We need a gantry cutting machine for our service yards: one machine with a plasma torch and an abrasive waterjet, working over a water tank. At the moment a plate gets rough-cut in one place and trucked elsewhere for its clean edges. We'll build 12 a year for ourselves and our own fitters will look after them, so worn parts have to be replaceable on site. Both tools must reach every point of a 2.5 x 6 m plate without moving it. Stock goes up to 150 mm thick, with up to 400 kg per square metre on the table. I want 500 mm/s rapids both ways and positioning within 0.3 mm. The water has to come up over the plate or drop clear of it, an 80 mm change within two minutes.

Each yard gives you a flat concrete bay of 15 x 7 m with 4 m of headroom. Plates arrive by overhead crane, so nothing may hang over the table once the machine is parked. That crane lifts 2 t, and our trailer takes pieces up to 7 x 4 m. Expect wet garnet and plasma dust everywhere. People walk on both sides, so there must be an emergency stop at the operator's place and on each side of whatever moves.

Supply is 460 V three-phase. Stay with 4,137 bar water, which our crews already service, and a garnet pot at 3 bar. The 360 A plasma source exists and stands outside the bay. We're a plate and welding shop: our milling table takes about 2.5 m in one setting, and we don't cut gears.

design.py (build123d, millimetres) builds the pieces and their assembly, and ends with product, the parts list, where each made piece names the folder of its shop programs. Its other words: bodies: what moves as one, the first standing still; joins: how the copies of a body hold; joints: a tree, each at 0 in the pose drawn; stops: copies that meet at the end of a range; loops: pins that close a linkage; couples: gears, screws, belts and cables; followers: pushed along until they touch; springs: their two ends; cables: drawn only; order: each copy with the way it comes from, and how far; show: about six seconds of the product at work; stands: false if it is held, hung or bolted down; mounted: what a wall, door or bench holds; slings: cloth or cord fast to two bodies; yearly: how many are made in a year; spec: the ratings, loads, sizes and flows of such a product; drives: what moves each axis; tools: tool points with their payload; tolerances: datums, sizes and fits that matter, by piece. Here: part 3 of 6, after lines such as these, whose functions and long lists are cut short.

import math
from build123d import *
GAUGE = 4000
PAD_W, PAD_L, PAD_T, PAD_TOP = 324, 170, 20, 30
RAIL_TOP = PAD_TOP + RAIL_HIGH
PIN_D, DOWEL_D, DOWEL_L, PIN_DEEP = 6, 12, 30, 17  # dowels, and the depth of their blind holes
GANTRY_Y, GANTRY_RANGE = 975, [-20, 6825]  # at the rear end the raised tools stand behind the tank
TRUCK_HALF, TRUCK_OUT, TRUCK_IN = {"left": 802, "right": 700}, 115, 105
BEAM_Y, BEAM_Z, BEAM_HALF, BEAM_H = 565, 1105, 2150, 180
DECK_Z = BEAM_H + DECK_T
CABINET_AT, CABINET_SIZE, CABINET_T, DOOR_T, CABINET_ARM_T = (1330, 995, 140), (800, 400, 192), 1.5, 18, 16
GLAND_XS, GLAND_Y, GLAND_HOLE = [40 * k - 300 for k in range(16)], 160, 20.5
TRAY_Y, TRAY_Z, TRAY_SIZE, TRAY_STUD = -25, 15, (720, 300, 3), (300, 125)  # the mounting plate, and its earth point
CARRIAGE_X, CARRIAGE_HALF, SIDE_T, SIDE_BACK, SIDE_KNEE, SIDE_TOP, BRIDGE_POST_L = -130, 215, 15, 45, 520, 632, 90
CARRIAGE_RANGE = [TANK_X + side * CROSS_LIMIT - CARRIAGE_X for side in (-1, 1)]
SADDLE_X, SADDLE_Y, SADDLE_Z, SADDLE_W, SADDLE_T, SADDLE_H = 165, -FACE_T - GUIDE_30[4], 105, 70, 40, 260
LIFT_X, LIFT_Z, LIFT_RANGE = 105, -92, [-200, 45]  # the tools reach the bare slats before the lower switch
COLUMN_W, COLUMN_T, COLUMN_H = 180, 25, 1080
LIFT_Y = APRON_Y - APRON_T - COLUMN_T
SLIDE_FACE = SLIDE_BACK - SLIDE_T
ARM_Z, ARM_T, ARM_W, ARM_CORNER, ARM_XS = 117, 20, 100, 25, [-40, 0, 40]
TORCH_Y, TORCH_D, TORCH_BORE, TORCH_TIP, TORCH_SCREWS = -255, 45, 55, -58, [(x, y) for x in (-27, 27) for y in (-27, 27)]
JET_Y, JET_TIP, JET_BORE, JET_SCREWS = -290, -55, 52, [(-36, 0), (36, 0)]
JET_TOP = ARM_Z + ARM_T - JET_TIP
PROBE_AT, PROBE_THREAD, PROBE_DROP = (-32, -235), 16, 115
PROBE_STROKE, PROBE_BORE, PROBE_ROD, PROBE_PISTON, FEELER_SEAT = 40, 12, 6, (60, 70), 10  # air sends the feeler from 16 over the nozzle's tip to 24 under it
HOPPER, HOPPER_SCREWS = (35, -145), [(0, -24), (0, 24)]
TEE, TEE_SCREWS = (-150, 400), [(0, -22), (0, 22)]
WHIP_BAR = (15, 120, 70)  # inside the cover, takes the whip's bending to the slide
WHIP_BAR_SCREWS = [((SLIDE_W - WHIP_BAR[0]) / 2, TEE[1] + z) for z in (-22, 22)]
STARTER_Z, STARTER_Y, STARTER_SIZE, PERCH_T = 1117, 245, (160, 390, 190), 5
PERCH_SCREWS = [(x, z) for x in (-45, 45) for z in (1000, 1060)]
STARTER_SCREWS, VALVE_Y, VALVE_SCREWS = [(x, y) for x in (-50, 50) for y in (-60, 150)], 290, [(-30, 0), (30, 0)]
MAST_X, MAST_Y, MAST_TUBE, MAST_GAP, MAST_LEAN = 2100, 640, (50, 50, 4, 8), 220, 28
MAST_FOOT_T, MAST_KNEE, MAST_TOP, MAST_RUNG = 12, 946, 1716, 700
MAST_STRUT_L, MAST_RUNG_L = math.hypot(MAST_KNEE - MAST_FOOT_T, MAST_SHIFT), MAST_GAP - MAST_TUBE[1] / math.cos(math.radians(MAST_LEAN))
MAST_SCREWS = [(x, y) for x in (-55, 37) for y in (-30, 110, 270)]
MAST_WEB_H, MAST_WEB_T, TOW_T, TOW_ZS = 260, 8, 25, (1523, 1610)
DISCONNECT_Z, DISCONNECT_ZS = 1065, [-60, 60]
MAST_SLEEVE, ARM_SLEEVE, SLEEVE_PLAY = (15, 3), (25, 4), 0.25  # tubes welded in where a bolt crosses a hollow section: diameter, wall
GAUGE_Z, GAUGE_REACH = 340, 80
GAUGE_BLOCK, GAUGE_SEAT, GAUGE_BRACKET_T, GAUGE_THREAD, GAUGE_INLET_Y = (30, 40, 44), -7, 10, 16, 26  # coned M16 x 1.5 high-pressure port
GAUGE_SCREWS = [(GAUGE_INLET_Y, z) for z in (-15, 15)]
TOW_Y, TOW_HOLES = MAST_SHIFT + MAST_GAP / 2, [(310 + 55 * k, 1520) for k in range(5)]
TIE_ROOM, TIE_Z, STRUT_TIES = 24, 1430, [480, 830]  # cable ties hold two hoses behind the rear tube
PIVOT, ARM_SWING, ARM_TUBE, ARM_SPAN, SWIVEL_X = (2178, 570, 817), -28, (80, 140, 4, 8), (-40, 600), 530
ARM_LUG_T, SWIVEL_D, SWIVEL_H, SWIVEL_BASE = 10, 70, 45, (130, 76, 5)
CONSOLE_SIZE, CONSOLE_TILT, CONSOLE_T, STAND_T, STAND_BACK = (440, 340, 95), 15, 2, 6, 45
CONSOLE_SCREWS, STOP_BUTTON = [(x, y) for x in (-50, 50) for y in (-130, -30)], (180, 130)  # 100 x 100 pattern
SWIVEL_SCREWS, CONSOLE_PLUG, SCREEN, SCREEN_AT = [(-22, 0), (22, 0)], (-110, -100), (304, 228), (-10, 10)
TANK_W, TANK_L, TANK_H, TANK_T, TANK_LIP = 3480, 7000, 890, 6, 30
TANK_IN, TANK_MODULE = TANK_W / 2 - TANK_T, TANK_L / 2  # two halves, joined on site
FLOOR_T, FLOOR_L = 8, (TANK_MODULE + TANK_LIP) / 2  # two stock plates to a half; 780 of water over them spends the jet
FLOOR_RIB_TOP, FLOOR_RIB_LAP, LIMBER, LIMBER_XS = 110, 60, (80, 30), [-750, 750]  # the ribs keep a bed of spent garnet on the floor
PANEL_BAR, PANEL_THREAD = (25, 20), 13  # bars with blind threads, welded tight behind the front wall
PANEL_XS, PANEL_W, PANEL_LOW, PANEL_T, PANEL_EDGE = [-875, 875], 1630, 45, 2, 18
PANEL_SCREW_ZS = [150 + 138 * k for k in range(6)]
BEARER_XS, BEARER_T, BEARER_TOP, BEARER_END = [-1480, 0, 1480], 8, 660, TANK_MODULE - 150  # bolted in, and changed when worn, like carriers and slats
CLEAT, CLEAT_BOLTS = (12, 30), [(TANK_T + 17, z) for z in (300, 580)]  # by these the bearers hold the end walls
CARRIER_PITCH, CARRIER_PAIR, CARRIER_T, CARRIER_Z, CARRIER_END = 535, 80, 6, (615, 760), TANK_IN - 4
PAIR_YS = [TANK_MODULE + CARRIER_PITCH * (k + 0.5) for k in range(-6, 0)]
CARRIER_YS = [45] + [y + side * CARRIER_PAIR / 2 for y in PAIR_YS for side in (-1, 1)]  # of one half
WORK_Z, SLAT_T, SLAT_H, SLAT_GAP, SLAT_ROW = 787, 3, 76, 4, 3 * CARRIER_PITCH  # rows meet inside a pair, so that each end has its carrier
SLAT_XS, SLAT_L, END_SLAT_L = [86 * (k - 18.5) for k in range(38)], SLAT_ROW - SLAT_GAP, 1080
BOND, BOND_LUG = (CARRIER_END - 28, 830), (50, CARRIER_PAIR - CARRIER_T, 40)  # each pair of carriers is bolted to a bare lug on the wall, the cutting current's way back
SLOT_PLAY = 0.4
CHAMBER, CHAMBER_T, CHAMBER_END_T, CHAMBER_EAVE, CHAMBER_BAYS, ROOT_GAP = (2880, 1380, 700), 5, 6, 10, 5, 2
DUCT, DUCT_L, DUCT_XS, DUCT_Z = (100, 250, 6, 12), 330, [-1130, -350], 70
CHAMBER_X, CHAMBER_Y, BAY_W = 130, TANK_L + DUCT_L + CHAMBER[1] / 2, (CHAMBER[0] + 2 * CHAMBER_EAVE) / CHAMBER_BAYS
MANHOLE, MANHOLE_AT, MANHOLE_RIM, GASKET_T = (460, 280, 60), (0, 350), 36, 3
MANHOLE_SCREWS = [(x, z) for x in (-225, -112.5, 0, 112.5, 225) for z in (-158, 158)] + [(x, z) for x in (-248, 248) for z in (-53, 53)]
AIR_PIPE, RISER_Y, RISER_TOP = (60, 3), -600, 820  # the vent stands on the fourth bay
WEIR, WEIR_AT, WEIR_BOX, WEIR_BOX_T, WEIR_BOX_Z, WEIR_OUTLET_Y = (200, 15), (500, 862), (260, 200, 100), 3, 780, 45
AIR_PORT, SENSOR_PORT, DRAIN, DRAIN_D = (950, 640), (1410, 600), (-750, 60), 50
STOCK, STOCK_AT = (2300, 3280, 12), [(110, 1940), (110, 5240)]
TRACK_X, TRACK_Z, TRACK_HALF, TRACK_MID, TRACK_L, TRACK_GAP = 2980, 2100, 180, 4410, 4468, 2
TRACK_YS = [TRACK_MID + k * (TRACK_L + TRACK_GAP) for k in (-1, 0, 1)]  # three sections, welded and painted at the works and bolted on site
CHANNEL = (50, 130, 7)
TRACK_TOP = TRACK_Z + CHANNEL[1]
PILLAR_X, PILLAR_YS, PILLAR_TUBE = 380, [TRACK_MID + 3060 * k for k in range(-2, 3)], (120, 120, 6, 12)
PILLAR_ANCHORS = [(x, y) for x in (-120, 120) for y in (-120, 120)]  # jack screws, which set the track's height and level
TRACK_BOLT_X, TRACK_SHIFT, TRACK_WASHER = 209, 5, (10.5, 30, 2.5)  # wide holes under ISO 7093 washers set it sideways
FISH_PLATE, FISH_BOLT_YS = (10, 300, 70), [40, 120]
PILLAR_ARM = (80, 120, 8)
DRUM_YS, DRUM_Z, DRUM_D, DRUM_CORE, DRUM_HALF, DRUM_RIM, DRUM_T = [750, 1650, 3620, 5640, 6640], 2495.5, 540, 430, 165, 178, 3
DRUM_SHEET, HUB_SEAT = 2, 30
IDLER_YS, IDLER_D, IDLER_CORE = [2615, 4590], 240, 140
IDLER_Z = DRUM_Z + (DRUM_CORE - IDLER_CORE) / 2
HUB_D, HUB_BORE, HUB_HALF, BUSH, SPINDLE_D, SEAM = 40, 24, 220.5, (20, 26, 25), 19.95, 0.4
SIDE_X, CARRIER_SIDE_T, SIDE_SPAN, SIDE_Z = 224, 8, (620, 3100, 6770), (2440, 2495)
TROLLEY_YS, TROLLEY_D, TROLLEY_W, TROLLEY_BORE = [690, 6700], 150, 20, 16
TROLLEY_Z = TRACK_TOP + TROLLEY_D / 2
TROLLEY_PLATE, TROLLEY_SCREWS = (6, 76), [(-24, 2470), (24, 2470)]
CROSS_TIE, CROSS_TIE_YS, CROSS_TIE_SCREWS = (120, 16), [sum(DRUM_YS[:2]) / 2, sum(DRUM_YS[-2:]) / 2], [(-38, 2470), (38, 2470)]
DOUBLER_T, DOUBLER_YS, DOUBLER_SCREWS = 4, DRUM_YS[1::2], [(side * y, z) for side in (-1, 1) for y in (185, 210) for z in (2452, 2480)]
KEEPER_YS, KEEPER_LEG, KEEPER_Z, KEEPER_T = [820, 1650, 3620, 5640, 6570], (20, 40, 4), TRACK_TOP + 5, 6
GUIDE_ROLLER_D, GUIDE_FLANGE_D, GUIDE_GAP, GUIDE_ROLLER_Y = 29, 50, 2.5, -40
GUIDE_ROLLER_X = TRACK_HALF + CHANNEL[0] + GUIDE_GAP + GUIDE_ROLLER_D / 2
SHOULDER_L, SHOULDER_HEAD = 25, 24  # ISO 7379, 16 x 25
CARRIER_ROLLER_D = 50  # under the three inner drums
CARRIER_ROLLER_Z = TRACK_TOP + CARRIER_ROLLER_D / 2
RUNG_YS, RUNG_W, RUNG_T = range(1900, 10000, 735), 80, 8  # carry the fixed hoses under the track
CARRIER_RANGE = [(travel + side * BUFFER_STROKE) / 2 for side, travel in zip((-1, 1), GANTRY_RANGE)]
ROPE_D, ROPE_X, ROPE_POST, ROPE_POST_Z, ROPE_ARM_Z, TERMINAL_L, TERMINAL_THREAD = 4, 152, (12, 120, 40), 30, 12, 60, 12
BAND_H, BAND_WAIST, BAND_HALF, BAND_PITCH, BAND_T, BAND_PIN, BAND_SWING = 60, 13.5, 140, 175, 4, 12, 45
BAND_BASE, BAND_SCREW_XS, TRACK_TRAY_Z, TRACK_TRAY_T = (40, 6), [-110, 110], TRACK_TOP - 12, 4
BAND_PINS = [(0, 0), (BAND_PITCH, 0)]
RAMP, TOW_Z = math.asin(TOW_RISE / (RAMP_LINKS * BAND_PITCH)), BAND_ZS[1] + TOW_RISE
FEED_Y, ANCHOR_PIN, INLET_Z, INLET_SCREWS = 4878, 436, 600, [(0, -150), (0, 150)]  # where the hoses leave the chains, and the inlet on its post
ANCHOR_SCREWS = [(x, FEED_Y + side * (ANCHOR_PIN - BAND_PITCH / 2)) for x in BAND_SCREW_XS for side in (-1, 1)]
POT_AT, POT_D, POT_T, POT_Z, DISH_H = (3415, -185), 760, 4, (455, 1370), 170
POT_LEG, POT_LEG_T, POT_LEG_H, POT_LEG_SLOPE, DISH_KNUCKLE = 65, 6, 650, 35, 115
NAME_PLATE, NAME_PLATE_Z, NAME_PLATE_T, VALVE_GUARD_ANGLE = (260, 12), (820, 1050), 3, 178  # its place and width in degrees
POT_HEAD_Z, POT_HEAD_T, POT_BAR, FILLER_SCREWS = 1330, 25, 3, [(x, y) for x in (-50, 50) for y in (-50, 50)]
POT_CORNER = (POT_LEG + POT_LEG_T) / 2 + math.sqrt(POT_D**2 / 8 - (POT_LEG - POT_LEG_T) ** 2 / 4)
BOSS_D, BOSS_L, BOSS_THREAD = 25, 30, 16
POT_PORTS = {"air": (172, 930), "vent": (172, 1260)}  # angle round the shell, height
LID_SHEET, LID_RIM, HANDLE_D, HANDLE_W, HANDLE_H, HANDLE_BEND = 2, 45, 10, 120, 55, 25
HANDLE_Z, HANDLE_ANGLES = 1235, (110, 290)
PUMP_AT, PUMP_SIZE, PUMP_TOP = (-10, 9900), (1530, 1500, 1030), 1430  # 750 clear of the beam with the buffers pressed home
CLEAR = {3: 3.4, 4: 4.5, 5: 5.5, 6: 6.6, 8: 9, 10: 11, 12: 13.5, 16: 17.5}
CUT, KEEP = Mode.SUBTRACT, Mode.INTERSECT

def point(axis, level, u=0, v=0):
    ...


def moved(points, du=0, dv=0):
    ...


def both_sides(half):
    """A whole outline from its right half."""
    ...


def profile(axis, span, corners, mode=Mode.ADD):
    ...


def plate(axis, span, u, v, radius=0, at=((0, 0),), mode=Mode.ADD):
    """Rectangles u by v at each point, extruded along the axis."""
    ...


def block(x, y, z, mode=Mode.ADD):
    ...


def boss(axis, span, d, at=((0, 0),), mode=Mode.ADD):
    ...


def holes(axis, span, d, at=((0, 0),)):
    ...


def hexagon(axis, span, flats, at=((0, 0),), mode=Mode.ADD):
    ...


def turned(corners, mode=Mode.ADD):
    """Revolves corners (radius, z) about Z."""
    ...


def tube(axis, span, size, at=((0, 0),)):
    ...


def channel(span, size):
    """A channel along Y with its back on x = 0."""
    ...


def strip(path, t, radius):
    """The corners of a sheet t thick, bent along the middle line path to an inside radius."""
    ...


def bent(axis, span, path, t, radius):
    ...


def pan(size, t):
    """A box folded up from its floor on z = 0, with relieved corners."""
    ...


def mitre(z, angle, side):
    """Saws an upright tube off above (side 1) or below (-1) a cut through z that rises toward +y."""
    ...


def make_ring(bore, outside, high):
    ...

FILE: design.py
def tool_arm(y, bore):
    """An arm from the slide to a tool on the origin."""
    back = SLIDE_FACE - y
    profile("Z", (0, ARM_T), both_sides([(ARM_W / 2 - ARM_CORNER, -ARM_W / 2), (ARM_W / 2, ARM_CORNER - ARM_W / 2), (ARM_W / 2, back)]))
    holes("Z", (0, ARM_T), bore)
    holes("Y", (back - 22, back), 8, [(x, ARM_T / 2) for x in ARM_XS])


def make_torch_arm():
    with BuildPart() as p:
        tool_arm(TORCH_Y, TORCH_BORE)
        holes("Z", (0, ARM_T), CLEAR[6], TORCH_SCREWS)
    return p.part


def make_jet_arm():
    with BuildPart() as p:
        tool_arm(JET_Y, JET_BORE)
        holes("Z", (0, ARM_T), CLEAR[6], JET_SCREWS)
        holes("Z", (0, ARM_T), PROBE_THREAD, moved([PROBE_AT], 0, -JET_Y))
    return p.part


def make_breakaway_mount():
    r = TORCH_D / 2
    with BuildPart() as p:
        turned([(r, 0), (58, 0), (58, 14), (46, 18), (46, 26), (68, 28), (68, 40), (53, 46), (53, 54), (48, 54), (48, 98), (53, 98), (53, 106), (36, 112), (36, 124), (r, 124)])
        holes("Z", (0, 12), 6, TORCH_SCREWS)
    return p.part


def make_plasma_torch():
    with BuildPart() as p:
        turned([(0, 80), (TORCH_D / 2, 80), (TORCH_D / 2, 319), (27, 319), (27, 350), (18, 358), (0, 358)])
    return p.part


def make_torch_cap():
    r = TORCH_D / 2
    with BuildPart() as p:
        turned([(0, 0), (4, 0), (15, 18), (r, 24), (r, 40), (r - 2, 42), (r - 2, 48), (r, 50), (r, 62), (r - 2, 64), (r - 2, 68), (r, 70), (r, 80), (0, 80)])
    return p.part


def make_waterjet_head():
    top = JET_TOP
    with BuildPart() as p:
        turned([(0.5, 0), (2, 0), (3.5, 6), (3.5, 24), (25, 22), (25, 26), (8, 32), (8, 48), (14, 54), (14, 96), (9.5, 102), (9.5, 150), (20, 150), (20, top), (45, top), (45, top + 12), (0.5, top + 12)])
        boss("X", (10, 24), 12, [(0, 80)])  # garnet inlet
        holes("Z", (top, top + 12), 6, JET_SCREWS)
        holes("Z", (top - 6, top + 12), 20)
    return p.part


def make_water_valve():
    with BuildPart() as p:
        turned([(0, -14), (10, -14), (10, 0), (24, 0), (24, 10), (36, 12), (36, 58), (33, 62), (8, 62), (8, 78), (0, 78)])
    return p.part


def make_height_probe():
    with BuildPart() as p:
        turned([(0, -PROBE_DROP), (6, -PROBE_DROP), (6, -ARM_T), (PROBE_THREAD / 2, -ARM_T), (PROBE_THREAD / 2, 0), (10, 0), (10, 150), (6, 150), (6, 185), (0, 185)])
        hexagon("Z", (0, 12), 22)
        holes("Z", (PROBE_PISTON[0] - PROBE_STROKE, PROBE_PISTON[1]), PROBE_BORE)
        holes("Z", (-PROBE_DROP, PROBE_PISTON[0]), PROBE_ROD)
    return p.part


def make_probe_rod():
    with BuildPart() as p:
        boss("Z", PROBE_PISTON, PROBE_BORE - 0.1)
        boss("Z", (-PROBE_DROP, PROBE_PISTON[0]), PROBE_ROD - 0.05)
        boss("Z", (-PROBE_DROP - FEELER_SEAT + 2, -PROBE_DROP), 4)
    return p.part


def make_probe_feeler():
    with BuildPart() as p:
        boss("Z", (-14, 0), 10)
        bent("Y", 6, [(0, -10), (0, -22), (32, -60), (42, -60)], 2, 4)
        holes("Z", (-FEELER_SEAT, 0), 4)
    return p.part


def make_hopper_valve():
    with BuildPart() as p:
        plate("Z", (0, 6), 40, 64, 4)
        plate("Z", (6, 60), 40, 34, 3)
        boss("X", (20, 48), 24, [(0, 45)])  # metering knob
        holes("Z", (0, 6), CLEAR[5], HOPPER_SCREWS)
    return p.part


def make_hopper():
    with BuildPart() as p:
        turned([(0, 0), (12, 0), (18, 14), (18, 80), (0, 80)])
        plate("Z", (80, 120), 56, 36, 3)
        boss("Z", (120, 190), 14, [(10, 0)])
        hexagon("Z", (120, 160), 19, [(-14, 0)])
    return p.part


def make_whip_bar():
    t, long, high = WHIP_BAR
    with BuildPart() as p:
        block(t, (-long, 0), high)
        holes("Y", (-16, 0), 6, [(0, z - TEE[1]) for _, z in WHIP_BAR_SCREWS])
        holes("X", t, 5, moved(TEE_SCREWS, TEE[0] - SLIDE_FACE))
    return p.part


def make_pressure_tee():
    with BuildPart() as p:
        plate("X", (0, 28), 30, 64, 3)
        holes("X", (0, 28), CLEAR[5], TEE_SCREWS)
    return p.part


def make_starter_perch():
    y, z = COLUMN_T + PERCH_T / 2, STARTER_Z - PERCH_T / 2
    with BuildPart() as p:
        bent("X", STARTER_SIZE[0], [(y, 975), (y, z), (STARTER_Y + STARTER_SIZE[1] / 2, z)], PERCH_T, PERCH_T)
        holes("Y", (0, 50), CLEAR[6], PERCH_SCREWS)
        holes("Z", (z - 5, z + 5), CLEAR[6], moved(STARTER_SCREWS, 0, STARTER_Y))
        holes("Z", (z - 5, z + 5), 4, moved(VALVE_SCREWS, 0, VALVE_Y))
    return p.part


def make_perch_gusset():
    with BuildPart() as p:
        profile("X", PERCH_T, [(0, -10), (10, 0), (130, 0), (130, -12), (12, -130), (0, -130)])
    return p.part


def make_arc_starter():
    wide, long, high = STARTER_SIZE
    with BuildPart() as p:
        plate("Y", long, wide, (0, high), 4)
        bent("Y", 14, both_sides([(50, high), (50, high + 24)]), 5, 6)  # handle
        boss("Y", (-long / 2 - 25, 0), 52, [(10, 62)])  # outlet of the torch lead
        boss("Y", (0, long / 2 + 15), 24, [(-45, 50), (0, 50), (45, 50)])
        plate("Y", (-long / 2, 1 - long / 2), 1.5, (0, high), at=both_sides([(wide / 2 - 8, 0)]), mode=CUT)  # seams of the lid
        boss("Y", (-long / 2 - 3, 0), 9, [(-28, 162), (-22, 122), (38, 160)])  # screw heads
        holes("Z", (0, 12), 6, STARTER_SCREWS)
    return p.part


def make_gas_valves():
    with BuildPart() as p:
        block(130, 50, (-36, 0))
        hexagon("Y", 120, 19, [(-54, -20), (54, -20)])
        holes("Z", (-36, 0), CLEAR[4], VALVE_SCREWS)
    return p.part


# Mast
def make_mast_foot():
    with BuildPart() as p:
        plate("Z", (0, MAST_FOOT_T), (-75, 50), (-55, 295), 6)
        holes("Z", (0, MAST_FOOT_T), CLEAR[8], MAST_SCREWS)
    return p.part


def make_mast_strut():
    with BuildPart() as p:
        tube("Z", (-30, MAST_STRUT_L + 30), MAST_TUBE)
        mitre(0, MAST_LEAN, -1)
        mitre(MAST_STRUT_L, MAST_LEAN / 2, 1)
    return p.part


def make_mast_upright():
    with BuildPart() as p:
        tube("Z", (-30, MAST_TOP - MAST_KNEE), MAST_TUBE)
        mitre(0, -MAST_LEAN / 2, -1)
        holes("X", MAST_TUBE[0], MAST_SLEEVE[0] + SLEEVE_PLAY, [(0, DISCONNECT_Z - MAST_KNEE + z) for z in DISCONNECT_ZS])
    return p.part


def make_mast_sleeve():
    return make_ring(MAST_SLEEVE[0] - 2 * MAST_SLEEVE[1], MAST_SLEEVE[0], MAST_TUBE[0])


def make_mast_rung():
    with BuildPart() as p:
        tube("Z", MAST_RUNG_L + 60, MAST_TUBE)
        for side in (-1, 1):
            mitre(side * MAST_RUNG_L / 2, -MAST_LEAN, side)
    return p.part


def make_mast_web():
    with BuildPart() as p:
        block(MAST_WEB_T, MAST_GAP - MAST_TUBE[1], (-MAST_WEB_H, 0))
        holes("X", MAST_WEB_T, 9, [(y, -30 - 25 * k) for y in (-55, 55) for k in range(9)])
    return p.part


def make_tow_arm():
    root, (tip, high), middle = MAST_WEB_T / 2, TOW_ZS, TRACK_X - MAST_X
    far, chain = middle + ROPE_X + 12, TOW_Z + BAND_H / 2 - BEAM_Z - DECK_Z
    with BuildPart() as p:
        profile("Y", TOW_T, [(root, chain), (far, chain), (far, tip), (root + 250, high), (root, high)])
        holes("Y", TOW_T, 9, TOW_HOLES)
        holes("Z", (chain, chain + 19), 8, [(middle + x, 0) for x in BAND_SCREW_XS])  # for the chains' tow link
        holes("Y", TOW_T, 6, [(middle + ROPE_X, chain + ROPE_ARM_Z)])
    return p.part


def make_disconnect():
    with BuildPart() as p:
        plate("X", (-115, 0), 290, 225, 6)
        plate("X", (-130, -115), 300, 235, 8)
        holes("X", (-14, 0), 8, [(side * MAST_GAP / 2, z) for side in (-1, 1) for z in DISCONNECT_ZS])
    return p.part


def make_gauge_bracket():
    slope, half, t = math.tan(math.radians(MAST_LEAN)), GAUGE_BLOCK[2] / 2, (-GAUGE_BRACKET_T, 0)
    with BuildPart() as p:
        profile("X", t, [(-half * slope, -half), (half * slope, half), (10 - GAUGE_REACH, half), (10 - GAUGE_REACH, -half)])
        holes("X", t, 5, moved(GAUGE_SCREWS, -GAUGE_REACH))
    return p.part


def make_gauge_block():
    wide, long, high = GAUGE_BLOCK
    with BuildPart() as p:  # the tube's gland nut is on its side
        block(wide, (0, long), high)
        hexagon("X", (0, wide), 16, [(GAUGE_INLET_Y, 0)])
        holes("Y", (0, 16), GAUGE_THREAD)
        holes("Y", (0, GAUGE_INLET_Y + 2), 2.5)
        holes("X", (0, wide), 2, [(GAUGE_INLET_Y, 0)])
        holes("X", wide, CLEAR[5], GAUGE_SCREWS)
    return p.part


def make_cable_tie():
    wide, deep, _, corner = MAST_TUBE
    with BuildPart() as p:
        for strap, mode in ((1.3, Mode.ADD), (0, CUT)):
            plate("Z", 4.8, wide + 2 * strap, (-deep / 2 - strap, deep / 2 + TIE_ROOM + strap), corner + strap, mode=mode)
        block((wide / 2, wide / 2 + 6), 8, 8)
    return p.part


def make_pressure_gauge():
    with BuildPart() as p:
        turned([(0, -2), (1.25, -2), (1.25, -15), (GAUGE_THREAD / 2, -15), (GAUGE_THREAD / 2, 0), (60, 0), (66, 50), (70, 50), (70, 60), (62, 60), (62, 54), (0, 54)])
    return p.part


def make_gauge_dial():
    with BuildPart() as p:
        boss("Z", (54, 56), 124)
        with Locations((0, 0, 56)), PolarLocations(52, 11, -45, 297):
            Box(10, 1.5, 1, mode=CUT)
        profile("Z", (56, 57), [(-34, -34), (9, 4), (4, 9)])
    return p.part


# Console
def make_arm_lug():
    with BuildPart() as p:
        block((GAUGE / 2 + TRUCK_OUT - PIVOT[0], 0), 84, (0, ARM_LUG_T))
        boss("Z", (0, ARM_LUG_T), 84)
        holes("Z", (0, ARM_LUG_T), CLEAR[16])
    return p.part


def make_console_arm():
    with BuildPart() as p:
        tube("X", ARM_SPAN, ARM_TUBE, [(0, ARM_TUBE[1] / 2)])
        holes("Z", (0, ARM_TUBE[1]), ARM_SLEEVE[0] + SLEEVE_PLAY, [(0, 0), (SWIVEL_X, 0)])
    return p.part


def make_arm_sleeve():
    return make_ring(ARM_SLEEVE[0] - 2 * ARM_SLEEVE[1], ARM_SLEEVE[0], ARM_TUBE[1])


def make_arm_end():
    with BuildPart() as p:
        plate("X", (0, 3), ARM_TUBE[0], (0, ARM_TUBE[1]), ARM_TUBE[3])
    return p.part


def make_swivel_base():
    t = (0, SWIVEL_BASE[2])
    with BuildPart() as p:
        plate("Z", t, *SWIVEL_BASE[:2], 4)
        holes("Z", t, CLEAR[16])
    return p.part


def make_console_swivel():
    with BuildPart() as p:
        boss("Z", (0, SWIVEL_H), SWIVEL_D)
        holes("Z", (0, SWIVEL_H), 16)
        holes("Z", (SWIVEL_H - 16, SWIVEL_H), 6, SWIVEL_SCREWS)
    return p.part


# The console's back lies on its stand: x to the right, y up the screen, z toward the operator
CONSOLE = Pos(0, STAND_BACK, STAND_T / 2) * Rot(90 - CONSOLE_TILT, 0, 0) * Pos(0, CONSOLE_SIZE[1] / 2 + 15, STAND_T / 2)


def make_console_stand():
    tilt = math.radians(CONSOLE_TILT)
    with BuildPart() as p:
        bent("X", 160, [(-35, STAND_T / 2), (STAND_BACK, STAND_T / 2), (STAND_BACK + 175 * math.sin(tilt), STAND_T / 2 + 175 * math.cos(tilt))], STAND_T, 10)
        holes("Z", (0, STAND_T), CLEAR[6], SWIVEL_SCREWS)
        with Locations(CONSOLE), Locations(*CONSOLE_SCREWS):
            Cylinder(CLEAR[6] / 2, 4 * STAND_T, mode=CUT)
    return p.part

def make_console_housing():
    with BuildPart() as p:
        pan(CONSOLE_SIZE, CONSOLE_T)
        holes("Z", (0, CONSOLE_T), CLEAR[6], CONSOLE_SCREWS)
        holes("Z", (0, CONSOLE_T), 30, [CONSOLE_PLUG])
        holes("Z", (0, CONSOLE_T), GLAND_HOLE, [STOP_BUTTON])
    return p.part


def make_panel_computer():
    wide, high, deep = CONSOLE_SIZE
    with BuildPart() as p:
        plate("Z", (deep, deep + 6), wide, high, 6)
        block(300, 290, (CONSOLE_T, deep))
        boss("Z", (-18, CONSOLE_T), 24, [CONSOLE_PLUG])
        plate("Z", (deep + 4, deep + 6), *SCREEN, at=[SCREEN_AT], mode=CUT)
        boss("Z", (deep + 6, deep + 16), 24, [(185, -30), (185, -75), (185, -120), (-190, 90), (-190, -40)])  # keys and knobs
        holes("Z", (deep, deep + 6), 22, [STOP_BUTTON])
        holes("Z", (CONSOLE_T, CONSOLE_T + 12), 6, CONSOLE_SCREWS)
    return p.part


def make_touch_screen():
    with BuildPart() as p:
        block(*SCREEN, (0, 2))
    return p.part


def make_stop_button():
    with BuildPart() as p:  # 22 mm panel hole, IEC 60947-5-5
        turned([(0, -45), (10, -45), (10, -10), (11, -10), (11, 0), (30, 0), (30, 2), (15, 2), (15, 14), (0, 14)])
    return p.part


def make_stop_button_head():
    with BuildPart() as p:
        turned([(0, 14), (11, 14), (11, 21), (20, 21), (20, 38, 9), (0, 38)])
    return p.part


# Tank
PANEL_SCREWS = [((PANEL_W / 2 - PANEL_EDGE) * k / 6, PANEL_LOW + PANEL_EDGE) for k in range(-6, 7)] + both_sides([(PANEL_W / 2 - PANEL_EDGE, z) for z in PANEL_SCREW_ZS])
FRONT_SCREWS = [spot for x in PANEL_XS for spot in moved(PANEL_SCREWS, x)]
AIR_BORE, CHAMBER_IN = AIR_PIPE[0] - 2 * AIR_PIPE[1], CHAMBER[1] - 2 * CHAMBER_T
DUCT_MOUTH = (DUCT[1] - 2 * DUCT[2], DUCT[0] - 2 * DUCT[2], DUCT[3] - DUCT[2])


def make_tank_floor():
    with BuildPart() as p:
        block(TANK_W, (0, FLOOR_L), (0, FLOOR_T))
    return p.part


def make_tank_side():
    with BuildPart() as p:
        block(TANK_T, (0, TANK_MODULE), (FLOOR_T, TANK_H))
    return p.part


def make_tank_front():
    with BuildPart() as p:
        block(2 * TANK_IN, (0, TANK_T), (FLOOR_T, TANK_H))
        holes("Y", (0, TANK_T), CLEAR[8], FRONT_SCREWS)
    return p.part


def make_panel_sill():
    with BuildPart() as p:
        block(PANEL_W, (0, PANEL_BAR[1]), PANEL_BAR[0])
        holes("Y", (0, PANEL_THREAD), 6, [(x, 0) for x, z in PANEL_SCREWS if z not in PANEL_SCREW_ZS])
    return p.part


def make_panel_stile():
    with BuildPart() as p:
        block(PANEL_BAR[0], (0, PANEL_BAR[1]), (PANEL_SCREW_ZS[0] - PANEL_EDGE, PANEL_SCREW_ZS[-1] + PANEL_EDGE))
        holes("Y", (0, PANEL_THREAD), 6, [(0, z) for z in PANEL_SCREW_ZS])
    return p.part


def make_tank_back():
    with BuildPart() as p:
        block(2 * TANK_IN, (-TANK_T, 0), (FLOOR_T, TANK_H))
        holes("Y", (-TANK_T, 0), BOSS_D + 0.4, [SENSOR_PORT])
        plate("Y", (-TANK_T, 0), *DUCT_MOUTH, [(x, DUCT_Z) for x in DUCT_XS], CUT)
        plate("Y", (-TANK_T, 0), *WEIR, 5, [WEIR_AT], CUT)
        holes("Y", (-TANK_T, 0), DRAIN_D, [DRAIN])
    return p.part


def make_tank_panel():
    with BuildPart() as p:
        profile("Y", (-PANEL_T, 0), both_sides([(PANEL_W / 2, PANEL_LOW, 15), (PANEL_W / 2, TANK_H)]))
        holes("Y", (-PANEL_T, 0), CLEAR[6], PANEL_SCREWS)
    return p.part


def make_tank_bearer():
    with BuildPart() as p:
        profile("X", BEARER_T, [(50, FLOOR_T), (BEARER_END, FLOOR_T), (BEARER_END, BEARER_TOP), (TANK_T + 2, BEARER_TOP), (TANK_T + 2, FLOOR_RIB_TOP), (50, FLOOR_RIB_TOP, 10)])
        plate("X", BEARER_T, 370, (70, 520), 60, [(y - CARRIER_PITCH / 2, 0) for y in PAIR_YS], CUT)
        plate("X", BEARER_T, CARRIER_T + SLOT_PLAY, (CARRIER_Z[0], BEARER_TOP), at=[(y, 0) for y in CARRIER_YS], mode=CUT)
        plate("X", BEARER_T, 3 * TANK_T, (FLOOR_T, FLOOR_RIB_LAP + 2), at=[(y, 0) for y in PAIR_YS], mode=CUT)  # over the floor ribs and their welds
        holes("X", BEARER_T, CLEAR[12], CLEAT_BOLTS)
    return p.part


def make_bearer_cleat():
    with BuildPart() as p:
        block(CLEAT[0], (TANK_T, TANK_T + CLEAT[1]), (FLOOR_RIB_TOP, BEARER_TOP))
        holes("X", CLEAT[0], 10, CLEAT_BOLTS)
    return p.part


def make_floor_rib():
    with BuildPart() as p:
        profile("Y", TANK_T, both_sides([(TANK_IN - 13, FLOOR_T), (TANK_IN - 1, FLOOR_T + 12), (TANK_IN - 1, FLOOR_RIB_TOP)]))
        plate("Y", TANK_T, BEARER_T + 2, (FLOOR_RIB_LAP, FLOOR_RIB_TOP), at=[(x, 0) for x in BEARER_XS], mode=CUT)
        plate("Y", TANK_T, LIMBER[0], 2 * LIMBER[1], 15, [(x, FLOOR_T) for x in LIMBER_XS], CUT)  # let the tank drain
    return p.part


def make_wall_stiffener():
    with BuildPart() as p:  # stands on a floor rib and holds the side
        profile("Y", TANK_T, [(0, FLOOR_RIB_TOP), (-120, FLOOR_RIB_TOP), (-40, 700), (0, 700)])
    return p.part


def make_chamber_floor():
    with BuildPart() as p:
        block(CHAMBER[0] + 2 * CHAMBER_EAVE, CHAMBER[1] + 2 * CHAMBER_EAVE, (0, CHAMBER_T))
    return p.part


def make_chamber_back():
    with BuildPart() as p:
        block(CHAMBER[0], (-CHAMBER_T, 0), (CHAMBER_T, CHAMBER[2]))
    return p.part


def make_chamber_front():
    with BuildPart() as p:
        block(CHAMBER[0], (0, CHAMBER_T), (CHAMBER_T, CHAMBER[2]))
        plate("Y", (0, CHAMBER_T), *DUCT_MOUTH, [(x - CHAMBER_X, DUCT_Z) for x in DUCT_XS], CUT)
        holes("Y", (0, CHAMBER_T), BOSS_D + 0.4, moved([AIR_PORT], -CHAMBER_X))
    return p.part


def make_chamber_web():
    with BuildPart() as p:  # ties roof to floor
        block(CHAMBER_T, CHAMBER_IN, (CHAMBER_T, CHAMBER[2]))
        plate("X", CHAMBER_T, 900, 460, 100, [MANHOLE_AT], CUT)
        plate("X", CHAMBER_T, 160, 140, 30, [(y, z) for y in (-550, 550) for z in (CHAMBER_T, CHAMBER[2])], CUT)  # ways for water and air
    return p.part


def make_chamber_roof():
    with BuildPart() as p:  # one to a bay, welded to the webs from above
        block(BAY_W - ROOT_GAP, CHAMBER[1] + 2 * CHAMBER_EAVE, (0, CHAMBER_T))
    return p.part


def make_vent_roof():
    with BuildPart() as p:
        add(make_chamber_roof())
        holes("Z", (0, CHAMBER_T), AIR_BORE, [(0, RISER_Y)])
    return p.part


def make_chamber_end():
    with BuildPart() as p:  # with a manhole for painting and for clearing sludge
        block(CHAMBER_IN, (-CHAMBER_END_T, 0), (CHAMBER_T, CHAMBER[2]))
        plate("Y", (-CHAMBER_END_T, 0), *MANHOLE, [MANHOLE_AT], CUT)
        holes("Y", (-CHAMBER_END_T, 0), 8, moved(MANHOLE_SCREWS, *MANHOLE_AT))
    return p.part


def manhole_flange(t):
    plate("Y", (0, t), MANHOLE[0] + 2 * MANHOLE_RIM, MANHOLE[1] + 2 * MANHOLE_RIM, 30)
    holes("Y", (0, t), CLEAR[8], MANHOLE_SCREWS)


def make_manhole_cover():
    with BuildPart() as p:  # its screws are set in thread sealant
        manhole_flange(CHAMBER_END_T)
    return p.part


def make_manhole_gasket():
    with BuildPart() as p:
        manhole_flange(GASKET_T)
        plate("Y", (0, GASKET_T), *MANHOLE, mode=CUT)
    return p.part


def make_water_duct():
    with BuildPart() as p:
        tube("Z", (0, DUCT_L), DUCT)
    return p.part


def make_air_riser():
    with BuildPart() as p:  # vents above the water
        boss("Z", (CHAMBER[2] + CHAMBER_T, RISER_TOP), AIR_PIPE[0])
        holes("Z", (CHAMBER[2], RISER_TOP), AIR_BORE)
    return p.part


def make_vent_valve():
    with BuildPart() as p:
        boss("Z", (0, 30), AIR_PIPE[0])
        boss("Z", (30, 105), 100)
        boss("Y", (0, 85), AIR_PIPE[0], [(0, 68)])
        block(44, 44, (105, 155))  # coil
        boss("X", (22, 40), 20, [(0, 130)])  # plug
        holes("Z", (0, 95), DRAIN_D)
        holes("Y", (0, 85), DRAIN_D - 2, [(0, 68)])
    return p.part


def make_overflow_box():
    with BuildPart() as p:  # its corners are welded tight
        pan(WEIR_BOX, WEIR_BOX_T)
        holes("Y", (-WEIR_BOX[1], 0), DRAIN_D, [(0, WEIR_BOX[2] - WEIR_OUTLET_Y)])
    return p.part


def make_hose_tail():
    r = DRAIN_D / 2
    with BuildPart() as p:
        turned([(r, 0), (r + 5, 0), (r + 5, 30), (r, 30), (r, 74), (r + 1.5, 74), (r - 1, 90), (r - 3, 90), (r - 3, 20)])
    return p.part


def make_bond_lug():
    with BuildPart() as p:
        block((0, BOND_LUG[0]), *BOND_LUG[1:])
        for side in (-1, 1):
            holes("Y", (side * BOND_LUG[1] / 2, side * (BOND_LUG[1] / 2 - 22)), 12, [(TANK_IN - BOND[0], 0)])
    return p.part


def make_slat_carrier():
    end, (low, high) = CARRIER_END, CARRIER_Z
    with BuildPart() as p:
        profile("Y", CARRIER_T, both_sides([(end, low), (end, 868), (end - 45, 868), (end - 70, high)]))
        plate("Y", CARRIER_T, SLAT_T + SLOT_PLAY, (WORK_Z - SLAT_H, high), at=[(x, 0) for x in SLAT_XS], mode=CUT)
        holes("Y", CARRIER_T, CLEAR[12], both_sides([BOND]))  # the ears are ground bright
    return p.part


def make_slat():
    with BuildPart() as p:
        block(SLAT_T, SLAT_L, (-SLAT_H, 0))
    return p.part


def make_end_slat():
    with BuildPart() as p:
        block(SLAT_T, END_SLAT_L, (-SLAT_H, 0))
    return p.part


def make_work_plate():
    with BuildPart() as p:
        block(STOCK[0], STOCK[1], (0, STOCK[2]))
        plate("Z", (0, STOCK[2]), 8, (-STOCK[1] / 2, 200), at=[(x, 0) for x in (-730, -350, 30)], mode=CUT)  # finished cuts
    return p.part


# Track and hose carrier
def make_pillar():
    with BuildPart() as p:
        tube("Z", (PAD_TOP, TRACK_Z), PILLAR_TUBE)
        holes("Y", (0, PILLAR_TUBE[1]), 6, moved(INLET_SCREWS, 0, INLET_Z))
    return p.part


def make_pillar_foot():
    with BuildPart() as p:
        plate("Z", (-PAD_T, 0), 310, 310, 10)
        holes("Z", (-PAD_T, 0), 24, PILLAR_ANCHORS)
    return p.part


def make_pillar_arm():
    with BuildPart() as p:
        channel((-TRACK_HALF - CHANNEL[0], PILLAR_X - PILLAR_TUBE[0] / 2), PILLAR_ARM)
        holes("Z", (0, PILLAR_ARM[1]), 10 + 2 * TRACK_SHIFT, [(PILLAR_ARM[0] / 2, side * TRACK_BOLT_X) for side in (-1, 1)])
    return p.part


def make_track_channel():
    arms = [at - y for y in TRACK_YS for at in PILLAR_YS if abs(at - y) < TRACK_L / 2]
    with BuildPart() as p:
        channel(TRACK_L, CHANNEL)
        holes("Z", (-CHANNEL[1], 0), CLEAR[10], [(TRACK_BOLT_X - TRACK_HALF, y) for y in arms])  # one pattern for all three sections
        holes("X", (0, CHANNEL[2]), CLEAR[10] + 1, both_sides([((TRACK_L + TRACK_GAP) / 2 - y, 0) for y in FISH_BOLT_YS]))
    return p.part


def make_fish_plate():
    with BuildPart() as p:
        block(*FISH_PLATE)
        holes("X", FISH_PLATE[0], 10, both_sides([(y, 0) for y in FISH_BOLT_YS]))
    return p.part


def make_rope_post():
    t, long, high = ROPE_POST
    with BuildPart() as p:
        block(t, long, (0, high))
        for side in (-1, 1):
            holes("Y", (side * long / 2, side * (long / 2 - 22)), 6, [(0, ROPE_POST_Z)])
    return p.part


def make_rope_terminal():
    with BuildPart() as p:
        boss("Z", (-TERMINAL_THREAD, 25), 6)
        hexagon("Z", (0, 5), 10)  # lock nut
        boss("Z", (25, TERMINAL_L), 7.5)
    return p.part


def make_track_stop():
    wide, _, t = CHANNEL
    top, out = KEEPER_Z - SHOULDER_L - 3 - TRACK_Z, GUIDE_ROLLER_X + SHOULDER_HEAD / 2 - TRACK_HALF
    with BuildPart() as p:  # meets the head of a guide roller's screw
        profile("Y", 10, [(t + 8, t), (wide, t), (out, top - 20), (out, top), (t, top), (t, t + 8)])
    return p.part


def make_track_rung():
    with BuildPart() as p:
        block(2 * TRACK_HALF, RUNG_W, (0, RUNG_T))
    return p.part


def make_track_tray():
    t = (-TRACK_TRAY_T, 0)
    with BuildPart() as p:
        block(2 * TRACK_HALF, TRACK_L, t)
        plate("Z", t, 260, 300, 30, [(0, FEED_Y - TRACK_YS[1])], CUT)
        holes("Z", t, CLEAR[8], moved(ANCHOR_SCREWS, 0, -TRACK_YS[1]))
    return p.part


def carrier_side(span):
    """A length of the carrier's side, with ears for drums and rollers."""
    t, mine = CARRIER_SIDE_T, lambda ys: [y for y in ys if span[0] < y < span[1]]
    block(t, span, SIDE_Z)
    plate("X", t, 50, (SIDE_Z[0] + 5, DRUM_Z + 25), 20, [(y, 0) for y in mine(DRUM_YS)])
    plate("X", t, 50, (SIDE_Z[0] + 5, IDLER_Z + 25), 20, [(y, 0) for y in mine(IDLER_YS)])
    holes("X", t, CLEAR[10], [(y, DRUM_Z) for y in mine(DRUM_YS)] + [(y, IDLER_Z) for y in mine(IDLER_YS)])
    for d, ys, screws in ((8, TROLLEY_YS, TROLLEY_SCREWS), (8, CROSS_TIE_YS, CROSS_TIE_SCREWS), (6, DOUBLER_YS, DOUBLER_SCREWS)):
        holes("X", t, CLEAR[d], [spot for y in mine(ys) for spot in moved(screws, y)])


def make_front_carrier_side():
    with BuildPart() as p:
        carrier_side(SIDE_SPAN[:2])
    return p.part


def make_rear_carrier_side():
    with BuildPart() as p:
        carrier_side(SIDE_SPAN[1:])
    return p.part


def make_wheel_bracket():
    t, wide = TROLLEY_PLATE
    with BuildPart() as p:
        profile("X", t, both_sides([(15, TROLLEY_Z - 25), (wide / 2, TROLLEY_Z), (wide / 2, SIDE_Z[1] - 5)]))
        holes("X", t, 8, TROLLEY_SCREWS)
        holes("X", t, 12, [(0, TROLLEY_Z)])
    return p.part


def make_carrier_tie():
    with BuildPart() as p:
        block(2 * SIDE_X, *CROSS_TIE)
        for side in (-1, 1):
            holes("X", (side * SIDE_X, side * (SIDE_X - 18)), 8, [(y, 0) for y, _ in CROSS_TIE_SCREWS])
    return p.part


def make_side_doubler():
    with BuildPart() as p:
        plate("X", DOUBLER_T, 460, (SIDE_Z[0] - 30, SIDE_Z[1]), 4)
        holes("X", DOUBLER_T, HUB_D + 12, [(0, DRUM_Z)])
        holes("X", DOUBLER_T, 6, DOUBLER_SCREWS)
    return p.part


def make_keeper_leg():
    foot = KEEPER_Z + KEEPER_T
    with BuildPart() as p:
        channel((0, SIDE_Z[0] + 25 - foot), KEEPER_LEG)
        holes("X", (0, KEEPER_LEG[2]), 12.2, [(CARRIER_ROLLER_Z - foot, 0)])
    return p.part


def make_keeper_foot():
    half = GUIDE_ROLLER_X - SIDE_X - CARRIER_SIDE_T
    with BuildPart() as p:
        block(2 * half, (GUIDE_ROLLER_Y - half, KEEPER_LEG[1] / 2), KEEPER_T)
        holes("Z", KEEPER_T, 12, [(0, GUIDE_ROLLER_Y)])
    return p.part


def make_guide_roller():
    flange, end = KEEPER_Z - TRACK_TOP + CHANNEL[2] + GUIDE_GAP, SHOULDER_L - 0.2
    with BuildPart() as p:
        boss("Z", (0.2, end), GUIDE_ROLLER_D)
        boss("Z", (flange, end), GUIDE_FLANGE_D)
        holes("Z", (0, end), TROLLEY_BORE)
    return p.part


def rolled_shell(d, t, span):
    """A sheet rolled about Z, with the gap of its weld seam on +x."""
    boss("Z", span, d)
    holes("Z", span, d - 2 * t)
    block((0, d), SEAM, span, CUT)


def make_drum_shell():
    with BuildPart() as p:
        rolled_shell(DRUM_CORE, DRUM_SHEET, 2 * DRUM_RIM)
    return p.part


def make_drum_flange():
    with BuildPart() as p:
        boss("Z", DRUM_T, DRUM_D)
        holes("Z", DRUM_T, DRUM_CORE + 0.4)
    return p.part


def make_drum_disc():
    with BuildPart() as p:
        boss("Z", DRUM_T, DRUM_CORE - 2 * DRUM_SHEET - 0.4)
        holes("Z", DRUM_T, HUB_D + 0.4)
        holes("Z", DRUM_T, 14, [(130, 130)])  # vent
    return p.part


def make_idler_tube():
    with BuildPart() as p:
        boss("Z", 2 * DRUM_HALF, IDLER_CORE)
        holes("Z", 2 * DRUM_HALF, IDLER_CORE - 2 * DRUM_T)
    return p.part


def make_idler_flange():
    with BuildPart() as p:
        boss("Z", DRUM_T, IDLER_D)
        holes("Z", DRUM_T, HUB_D + 0.4)
        holes("Z", DRUM_T, 8, [(45, 0)])  # vent
    return p.part


def make_drum_hub():
    with BuildPart() as p:
        boss("Z", 2 * HUB_HALF, HUB_D)
        holes("Z", 2 * HUB_HALF, HUB_BORE)
        for side in (-1, 1):
            seat = BUSH[1] / 2
            turned([(r, side * (HUB_HALF - z)) for r, z in [(0, 0), (seat + 0.5, 0), (seat, 0.5), (seat, HUB_SEAT), (0, HUB_SEAT)]], CUT)
    return p.part


def make_drum_bush():
    bore, outside, long = BUSH
    with BuildPart() as p:
        turned([(bore / 2, -long), (outside / 2, -long), (outside / 2, 0), (16, 0), (16, 3), (bore / 2, 3)])
    return p.part


def make_drum_spindle():
    with BuildPart() as p:
        boss("Z", 2 * SIDE_X, SPINDLE_D)
        for side in (-1, 1):
            holes("Z", (side * SIDE_X, side * (SIDE_X - 28)), 10)
    return p.part


def make_carrier_wheel():
    with BuildPart() as p:
        boss("Z", TROLLEY_W, TROLLEY_D)
        boss("Z", (-14, 0), 40)
        holes("Z", 28, TROLLEY_BORE)
        with PolarLocations(42, 5):
            Hole(17)
    return p.part


def make_carrier_roller():
    with BuildPart() as p:
        boss("Z", TROLLEY_W, CARRIER_ROLLER_D)
        boss("Z", (-14, 0), 30)
        holes("Z", 28, TROLLEY_BORE)
    return p.part


def make_shoulder_screw():
    with BuildPart() as p:  # ISO 7379
        turned([(0, -18), (6, -18), (6, 0), (7.97, 0), (7.97, SHOULDER_L), (SHOULDER_HEAD / 2, SHOULDER_L), (SHOULDER_HEAD / 2, 36), (0, 36)])
        hexagon("Z", (30, 36), 8, mode=CUT)
    return p.part


def band_link(outside):
    """Side plates and base cross bar of a link, from its pin on the origin to the next on +x; waisted to lie on a drum."""
    for side in (-1, 1):
        span = (side * outside, side * (outside - BAND_T))
        boss("Y", span, BAND_H, BAND_PINS)
        block((0, BAND_PITCH), span, (-BAND_H / 2, BAND_WAIST))
    plate("Y", 2 * outside, *BAND_BASE, at=[(BAND_PITCH / 2, (BAND_BASE[1] - BAND_H) / 2)])


def make_long_chain_inner_link():
    outside = BAND_HALF - BAND_T - 0.2
    with BuildPart() as p:  # the dogs that limit a link's swing are left off
        band_link(outside)
        plate("Y", 2 * outside, 12, 4, at=[(BAND_PITCH / 2, BAND_WAIST - 2)])
        holes("Y", 2 * outside, BAND_PIN + 0.2, BAND_PINS)
    return p.part


def make_long_chain_outer_link(end=False):
    with BuildPart() as p:
        band_link(BAND_HALF)
        for side in (-1, 1):
            boss("Y", (side * (BAND_HALF - 2 * BAND_T - 1), side * (BAND_HALF + 2)), BAND_PIN, BAND_PINS)
        if end:
            holes("Z", BAND_H, CLEAR[8], [(BAND_PITCH / 2, y) for y in BAND_SCREW_XS])
    return p.part


def make_supply_inlet():
    with BuildPart() as p:  # where power, plasma leads and gases arrive
        plate("Y", (0, 3), 100, 340, 6)
        plate("Y", (3, 120), 110, 260, 6)
        plate("Y", (120, 130), 66, 66, 6, [(0, 80)])  # main switch, with a handle that takes a padlock
        plate("Y", (130, 155), 14, 60, 4, [(0, 80)])
        holes("X", 14, 8, [(143, 98)])
        holes("Y", (0, 3), CLEAR[6], INLET_SCREWS)
    return p.part


# Abrasive pot
def make_pot_shell():
    with BuildPart() as p:
        rolled_shell(POT_D, POT_T, POT_Z)
        with Locations(*[port(*spot) for spot in POT_PORTS.values()]):
            Cylinder(BOSS_D / 2 + 0.2, 4 * POT_T, mode=CUT)
        with Locations(*[port(angle, HANDLE_Z + side * HANDLE_W / 2) for angle in HANDLE_ANGLES for side in (-1, 1)]):
            Cylinder(HANDLE_D / 2 + 0.2, 4 * POT_T, mode=CUT)
    return p.part


def port(angle, z):
    """On the shell, z outward and y up."""
    return Rot(0, 0, angle) * Pos(POT_D / 2, 0, z) * Plane.YZ.location


DISH_LINE = [(BOSS_D / 2 + 0.2, POT_T / 2), (45, POT_T / 2), ((POT_D - POT_T) / 2, 70), ((POT_D - POT_T) / 2, DISH_H)]
LID_LINE = [(0, LID_SHEET / 2), (POT_D / 2 + 2 * LID_SHEET + 2, LID_SHEET / 2), (POT_D / 2 + 2 * LID_SHEET + 2, LID_RIM)]
POT_LEG_RISE = math.tan(math.radians(POT_LEG_SLOPE))
POT_LEG_TOP = Plane((0, 0, POT_LEG_H), (1, -1, 0), (-POT_LEG_RISE, -POT_LEG_RISE, 1))


def make_pot_dish():
    with BuildPart() as p:
        turned(strip(DISH_LINE, POT_T, DISH_KNUCKLE))
    return p.part


def make_pot_head():
    with BuildPart() as p:  # closes the pressure room under the filling space
        boss("Z", (-POT_HEAD_T, 0), POT_D - 2 * POT_T - 0.4)
        holes("Z", (-POT_HEAD_T, 0), 100)
        holes("Z", (-17, 0), 8, FILLER_SCREWS)
    return p.part


def make_filler_valve():
    with BuildPart() as p:
        turned([(0, -70), (20, -70), (49, -30), (49, 0), (85, 0), (85, 8), (40, 8), (40, -10), (0, 4)])
        holes("Z", (0, 8), CLEAR[8], FILLER_SCREWS)
    return p.part


def make_pot_lid():
    with BuildPart() as p:
        turned(strip(LID_LINE, LID_SHEET, 2 * LID_SHEET))
    return p.part


def make_pot_handle():
    with BuildPart() as p:
        with BuildLine(Plane.XZ) as line:
            FilletPolyline((-HANDLE_W / 2, 0), (-HANDLE_W / 2, HANDLE_H), (HANDLE_W / 2, HANDLE_H), (HANDLE_W / 2, 0), radius=HANDLE_BEND)
        with BuildSketch(), Locations((-HANDLE_W / 2, 0)):
            Circle(HANDLE_D / 2)
        sweep(path=line.line)
    return p.part


def make_pot_leg():
    with BuildPart() as p:
        block((0, POT_LEG), (0, POT_LEG), (0, 2 * POT_LEG_H))
        block((POT_LEG_T, POT_LEG), (POT_LEG_T, POT_LEG), (0, 2 * POT_LEG_H), CUT)
        split(bisect_by=POT_LEG_TOP, keep=Keep.BOTTOM)
    return p.part


def make_pot_leg_cap():
    half = POT_LEG / math.sqrt(2)
    with BuildPart() as p:
        profile("Z", (0, POT_T), [(0, 0), *both_sides([(half, math.hypot(half, POT_LEG * POT_LEG_RISE))])])
    return p.part


def make_name_plate():
    half = math.radians(NAME_PLATE[1] / 2)
    with BuildPart() as p:
        boss("Z", NAME_PLATE_Z, POT_D + 2 * NAME_PLATE_T)
        holes("Z", NAME_PLATE_Z, POT_D)
        profile("Z", NAME_PLATE_Z, [(0, 0), (-POT_D, POT_D * math.tan(half)), (-POT_D, -POT_D * math.tan(half))], KEEP)
    return p.part


def make_valve_guard():
    with BuildPart() as p:
        profile("X", 6, both_sides([(50, 0), (50, 100, 6)]))
    return p.part


def make_pot_skid():
    with BuildPart() as p:
        block(2 * (POT_CORNER - POT_LEG), (0, POT_LEG), (0, POT_LEG))
        block(2 * POT_CORNER, (POT_LEG_T, POT_LEG), (POT_LEG_T, POT_LEG), CUT)
    return p.part


def make_port_boss():
    with BuildPart() as p:
        boss("Z", (-10, BOSS_L - 10), BOSS_D)
        holes("Z", (-10, BOSS_L - 10), BOSS_THREAD)
    return p.part


def spigot():
    boss("Z", (-14, 0), BOSS_THREAD)
    hexagon("Z", (0, 14), 27)


def make_ball_valve():
    with BuildPart() as p:
        spigot()
        boss("Z", (14, 52), 40)
        hexagon("Z", (52, 68), 27)
        boss("Y", (0, 36), 12, [(0, 34)])
        block(16, (36, 40), (24, 120))
        holes("Z", (-14, 68), 10)
    return p.part


def make_level_valve():
    with BuildPart() as p:
        spigot()
        block(40, 40, (14, 54))
        hexagon("Z", (54, 68), 27)
        block(32, (20, 62), (18, 50))  # coil
        holes("Z", (-14, 68), 10)
    return p.part


def make_level_sensor():
    with BuildPart() as p:
        spigot()
        boss("Z", (14, 68), 24)
    return p.part


def make_drain_valve():
    with BuildPart() as p:
        turned([(DRAIN_D / 2, 0), (30, 0), (30, 50), (48, 50), (48, 130), (30, 130), (30, 180), (DRAIN_D / 2, 180)])
        boss("X", (40, 75), 20, [(0, 90)])
        block((75, 81), 25, (75, 290))
    return p.part


def make_air_regulator():
    with BuildPart() as p:
        spigot()
        boss("Z", (14, 110), 24)
        block(56, 56, (110, 240))
        boss("Y", (0, 105), 44, [(0, 140)])
        boss("Y", (-125, 0), 46, [(0, 210)])
        boss("X", (0, 52), 52, [(0, 140)])
    return p.part


def make_exhaust_valve():
    with BuildPart() as p:
        spigot()
        block(60, 60, (14, 84))
        boss("Y", (30, 125), 64, [(0, 50)])
        boss("Z", (84, 150), 20)
        hexagon("Z", (150, 200), 36)
    return p.part


# Pump
def make_pump_cabinet():
    wide, deep, high = PUMP_SIZE
    with BuildPart() as p:
        plate("Z", (80, high), wide, deep, 70)
        plate("Z", (0, 80), 140, deep - 100, at=[(-520, 0), (520, 0)])
        front = (-deep / 2, 6 - deep / 2)
        plate("Y", front, 8, (120, high), at=[(-610, 0), (-320, 0), (600, 0)], mode=CUT)  # door seams
        block((-320, 600), front, (high - 95, high - 87), CUT)
        boss("Y", (-deep / 2 - 10, 0), 44, [(-260, high - 190), (550, high - 190)])  # latches
        boss("X", (-wide / 2 - 10, 0), 44, [(-570, high - 160)])
        block((-610, -490), front, (high - 62, high - 54), CUT)
        boss("Y", (-deep / 2 - 16, 0), 84, [(650, high - 275)])  # oil gauge
        holes("Y", (-deep / 2 - 16, -deep / 2 - 12), 70, [(650, high - 275)])
        block((-wide / 2 - 8, 0), (0, 660), (high - 280, high - 80))  # operator panel, with its display, stop button and knobs
        block((-wide / 2 - 8, -wide / 2 - 4), (260, 520), (high - 200, high - 110), CUT)
        boss("X", (-wide / 2 - 40, 0), 44, [(300, high - 240)])
        boss("X", (-wide / 2 - 24, 0), 28, [(200, high - 245), (90, high - 170), (610, high - 140), (610, high - 215)])
        plate("Z", (high, high + 250), 60, 190, at=[(-190, -350), (190, -350)])  # the intensifier lies under the lid
        boss("X", 1100, 80, [(-350, high + 170)])
        boss("X", 320, 170, [(-350, high + 170)])
    return p.part


def make_pump_lid():
    wide, deep, low = PUMP_SIZE
    end, front = wide / 2 - 30, deep / 2 - 30
    with BuildPart() as p:
        for inset, mode in ((0, Mode.ADD), (6, CUT)):
            half, top = front - inset, PUMP_TOP - inset
            profile("X", 2 * (end - inset), both_sides([(half, low), (half, top - 155), (half - 400, top)]), mode)
        for side in (-1, 1):  # seams of the two flaps, and the screws of their windows
            plate("X", (side * end, side * (end - 2)), 6, (low, PUMP_TOP), at=both_sides([(150, 0)]), mode=CUT)
            boss("Y", (side * front, side * (front + 4)), 14, [(x, low + z) for x in (-660, 660) for z in (60, 195)])
    return p.part


# Fitting: where each copy stands, what it moves with, what it is joined to, and the way it comes in
PLACES, BODIES, JOINS, ORDER, JOINTS, COUPLES, FOLLOWERS, SPRINGS, SLINGS, STOPS, MOUNTED = {}, {"frame": []}, [], [], [], [], [], [], [], [], []
WAYS = {"+X": (1, 0, 0), "-X": (-1, 0, 0), "+Y": (0, 1, 0), "-Y": (0, -1, 0), "+Z": (0, 0, 1), "-Z": (0, 0, -1)}
HANDS = {-1: "left", 1: "right"}
HERE, HALF_TURN, UPSIDE_DOWN = Location(), Rot(0, 0, 180), Rot(180, 0, 0)


def toward(side, axis):
    return ("+" if side > 0 else "-") + axis


def facing(way, level, u=0, v=0):
    """A place on a face, with z along the way."""
    return Plane(origin=point(way[1], level, u, v), z_dir=WAYS[way]).location


def sided(side):
    return HERE if side > 0 else HALF_TURN


class Stage:
    """A frame on a body, and the list of steps that pieces put there belong to."""

    def __init__(self, body, at, steps):
        self.body, self.at, self.steps = body, at, steps

    def on(self, at=HERE, body=None):
        return Stage(body or self.body, self.at * at, self.steps)

    def aside(self, at=HERE, body=None):
        return Stage(body or self.body, self.at * at, [])

    def spot(self, *p):
        return [round(v, 3) for v in (self.at * Pos(*p)).position]

    def way(self, way):
        return [round(v, 5) for v in (self.at * Pos(*WAYS.get(way, way))).position - self.at.position]

    def unit(self, way, travel, *parts):
        """One step; a part is (piece, place) or (piece, place, body)."""
        names = []
        for name, place, *body in parts:
            PLACES.setdefault(name, []).append(self.at * place)
            names.append(f"{name}-{len(PLACES[name])}")
            BODIES.setdefault(body[0] if body else self.body, []).append(names[-1])
        self.steps.append({"put": names, "from": self.way(way), "travel": travel})
        return names

    def put(self, name, places=HERE, way="+Z", travel=100, **joins):
        names = self.unit(way, travel, *[(name, place) for place in (places if isinstance(places, list) else [places])])
        JOINS.extend([copy, other, how] for how, others in joins.items() for copy in names for other in others)
        return names

    def screws(self, name, way, level, points=((0, 0),), **joins):
        length = name.rpartition("x")[2]
        return self.put(name, [facing(way, level, *p) for p in points], way, int(length) + 4 if length.isdigit() else 30, **joins)

    def pins(self, way, level, points, into):
        """Dowels that reach half their length to each side of a joint face."""
        start = level - sum(WAYS[way]) * DOWEL_L / 2
        return self.put("Locating pin", [facing(way, start, *p) for p in points], way, DOWEL_L + 15, press=into)

    def by_way_of(self, *moves):
        """The last step takes several straight moves, given from its place outward."""
        self.steps[-1] = {"put": self.steps[-1]["put"], "path": [self.way(move) for move in moves]}

    def in_place(self, name, place, how, **joins):
        self.steps[-1] = {"put": self.put(name, place, **joins), "in_place": how}

    def fit(self, label, group, way, travel):
        self.steps += [{"group": label, "steps": group.steps}, {"put": ["@" + label], "from": self.way(way), "travel": travel}]

    def joint(self, name, kind, at, axis, **more):
        JOINTS.append({"name": name, "type": kind, "on": self.body, "moves": name, "at": self.spot(*at), "axis": self.way(axis), **more})
        return name


FLOOR = Stage("frame", HERE, ORDER)
BEAM = FLOOR.on(Pos(0, BEAM_Y, BEAM_Z), FLOOR.joint("gantry", "slide", (0, GANTRY_Y, RAIL_TOP), "+Y", range=GANTRY_RANGE))
CARRIAGE = BEAM.on(Pos(CARRIAGE_X, 0, 0), BEAM.joint("carriage", "slide", (CARRIAGE_X, SADDLE_Y, SADDLE_Z), "+X", range=CARRIAGE_RANGE))
CABINET = BEAM.on(Plane(CABINET_AT, WAYS["+X"], WAYS["+Y"]).location)
TRAY = CABINET.aside(Pos(0, TRAY_Y, TRAY_Z))
LIFTS = {name: CARRIAGE.aside(Pos(side * LIFT_X, LIFT_Y, LIFT_Z)) for name, side in (("plasma lift", -1), ("waterjet lift", 1))}
TRUCKS = {side: FLOOR.aside(Pos(side * GAUGE / 2, GANTRY_Y, 0) * sided(side), "gantry") for side in (-1, 1)}
TRACK = FLOOR.on(Pos(TRACK_X, 0, 0))
CARRIER = TRACK.aside(body=TRACK.joint("carrier", "slide", (0, DRUM_YS[2], TRACK_TOP), "+Y", range=CARRIER_RANGE))
MAST = BEAM.aside(Pos(MAST_X, MAST_Y, DECK_Z))
REAR_STRUT = MAST.on(Pos(0, MAST_GAP, MAST_FOOT_T) * Rot(-MAST_LEAN, 0, 0))
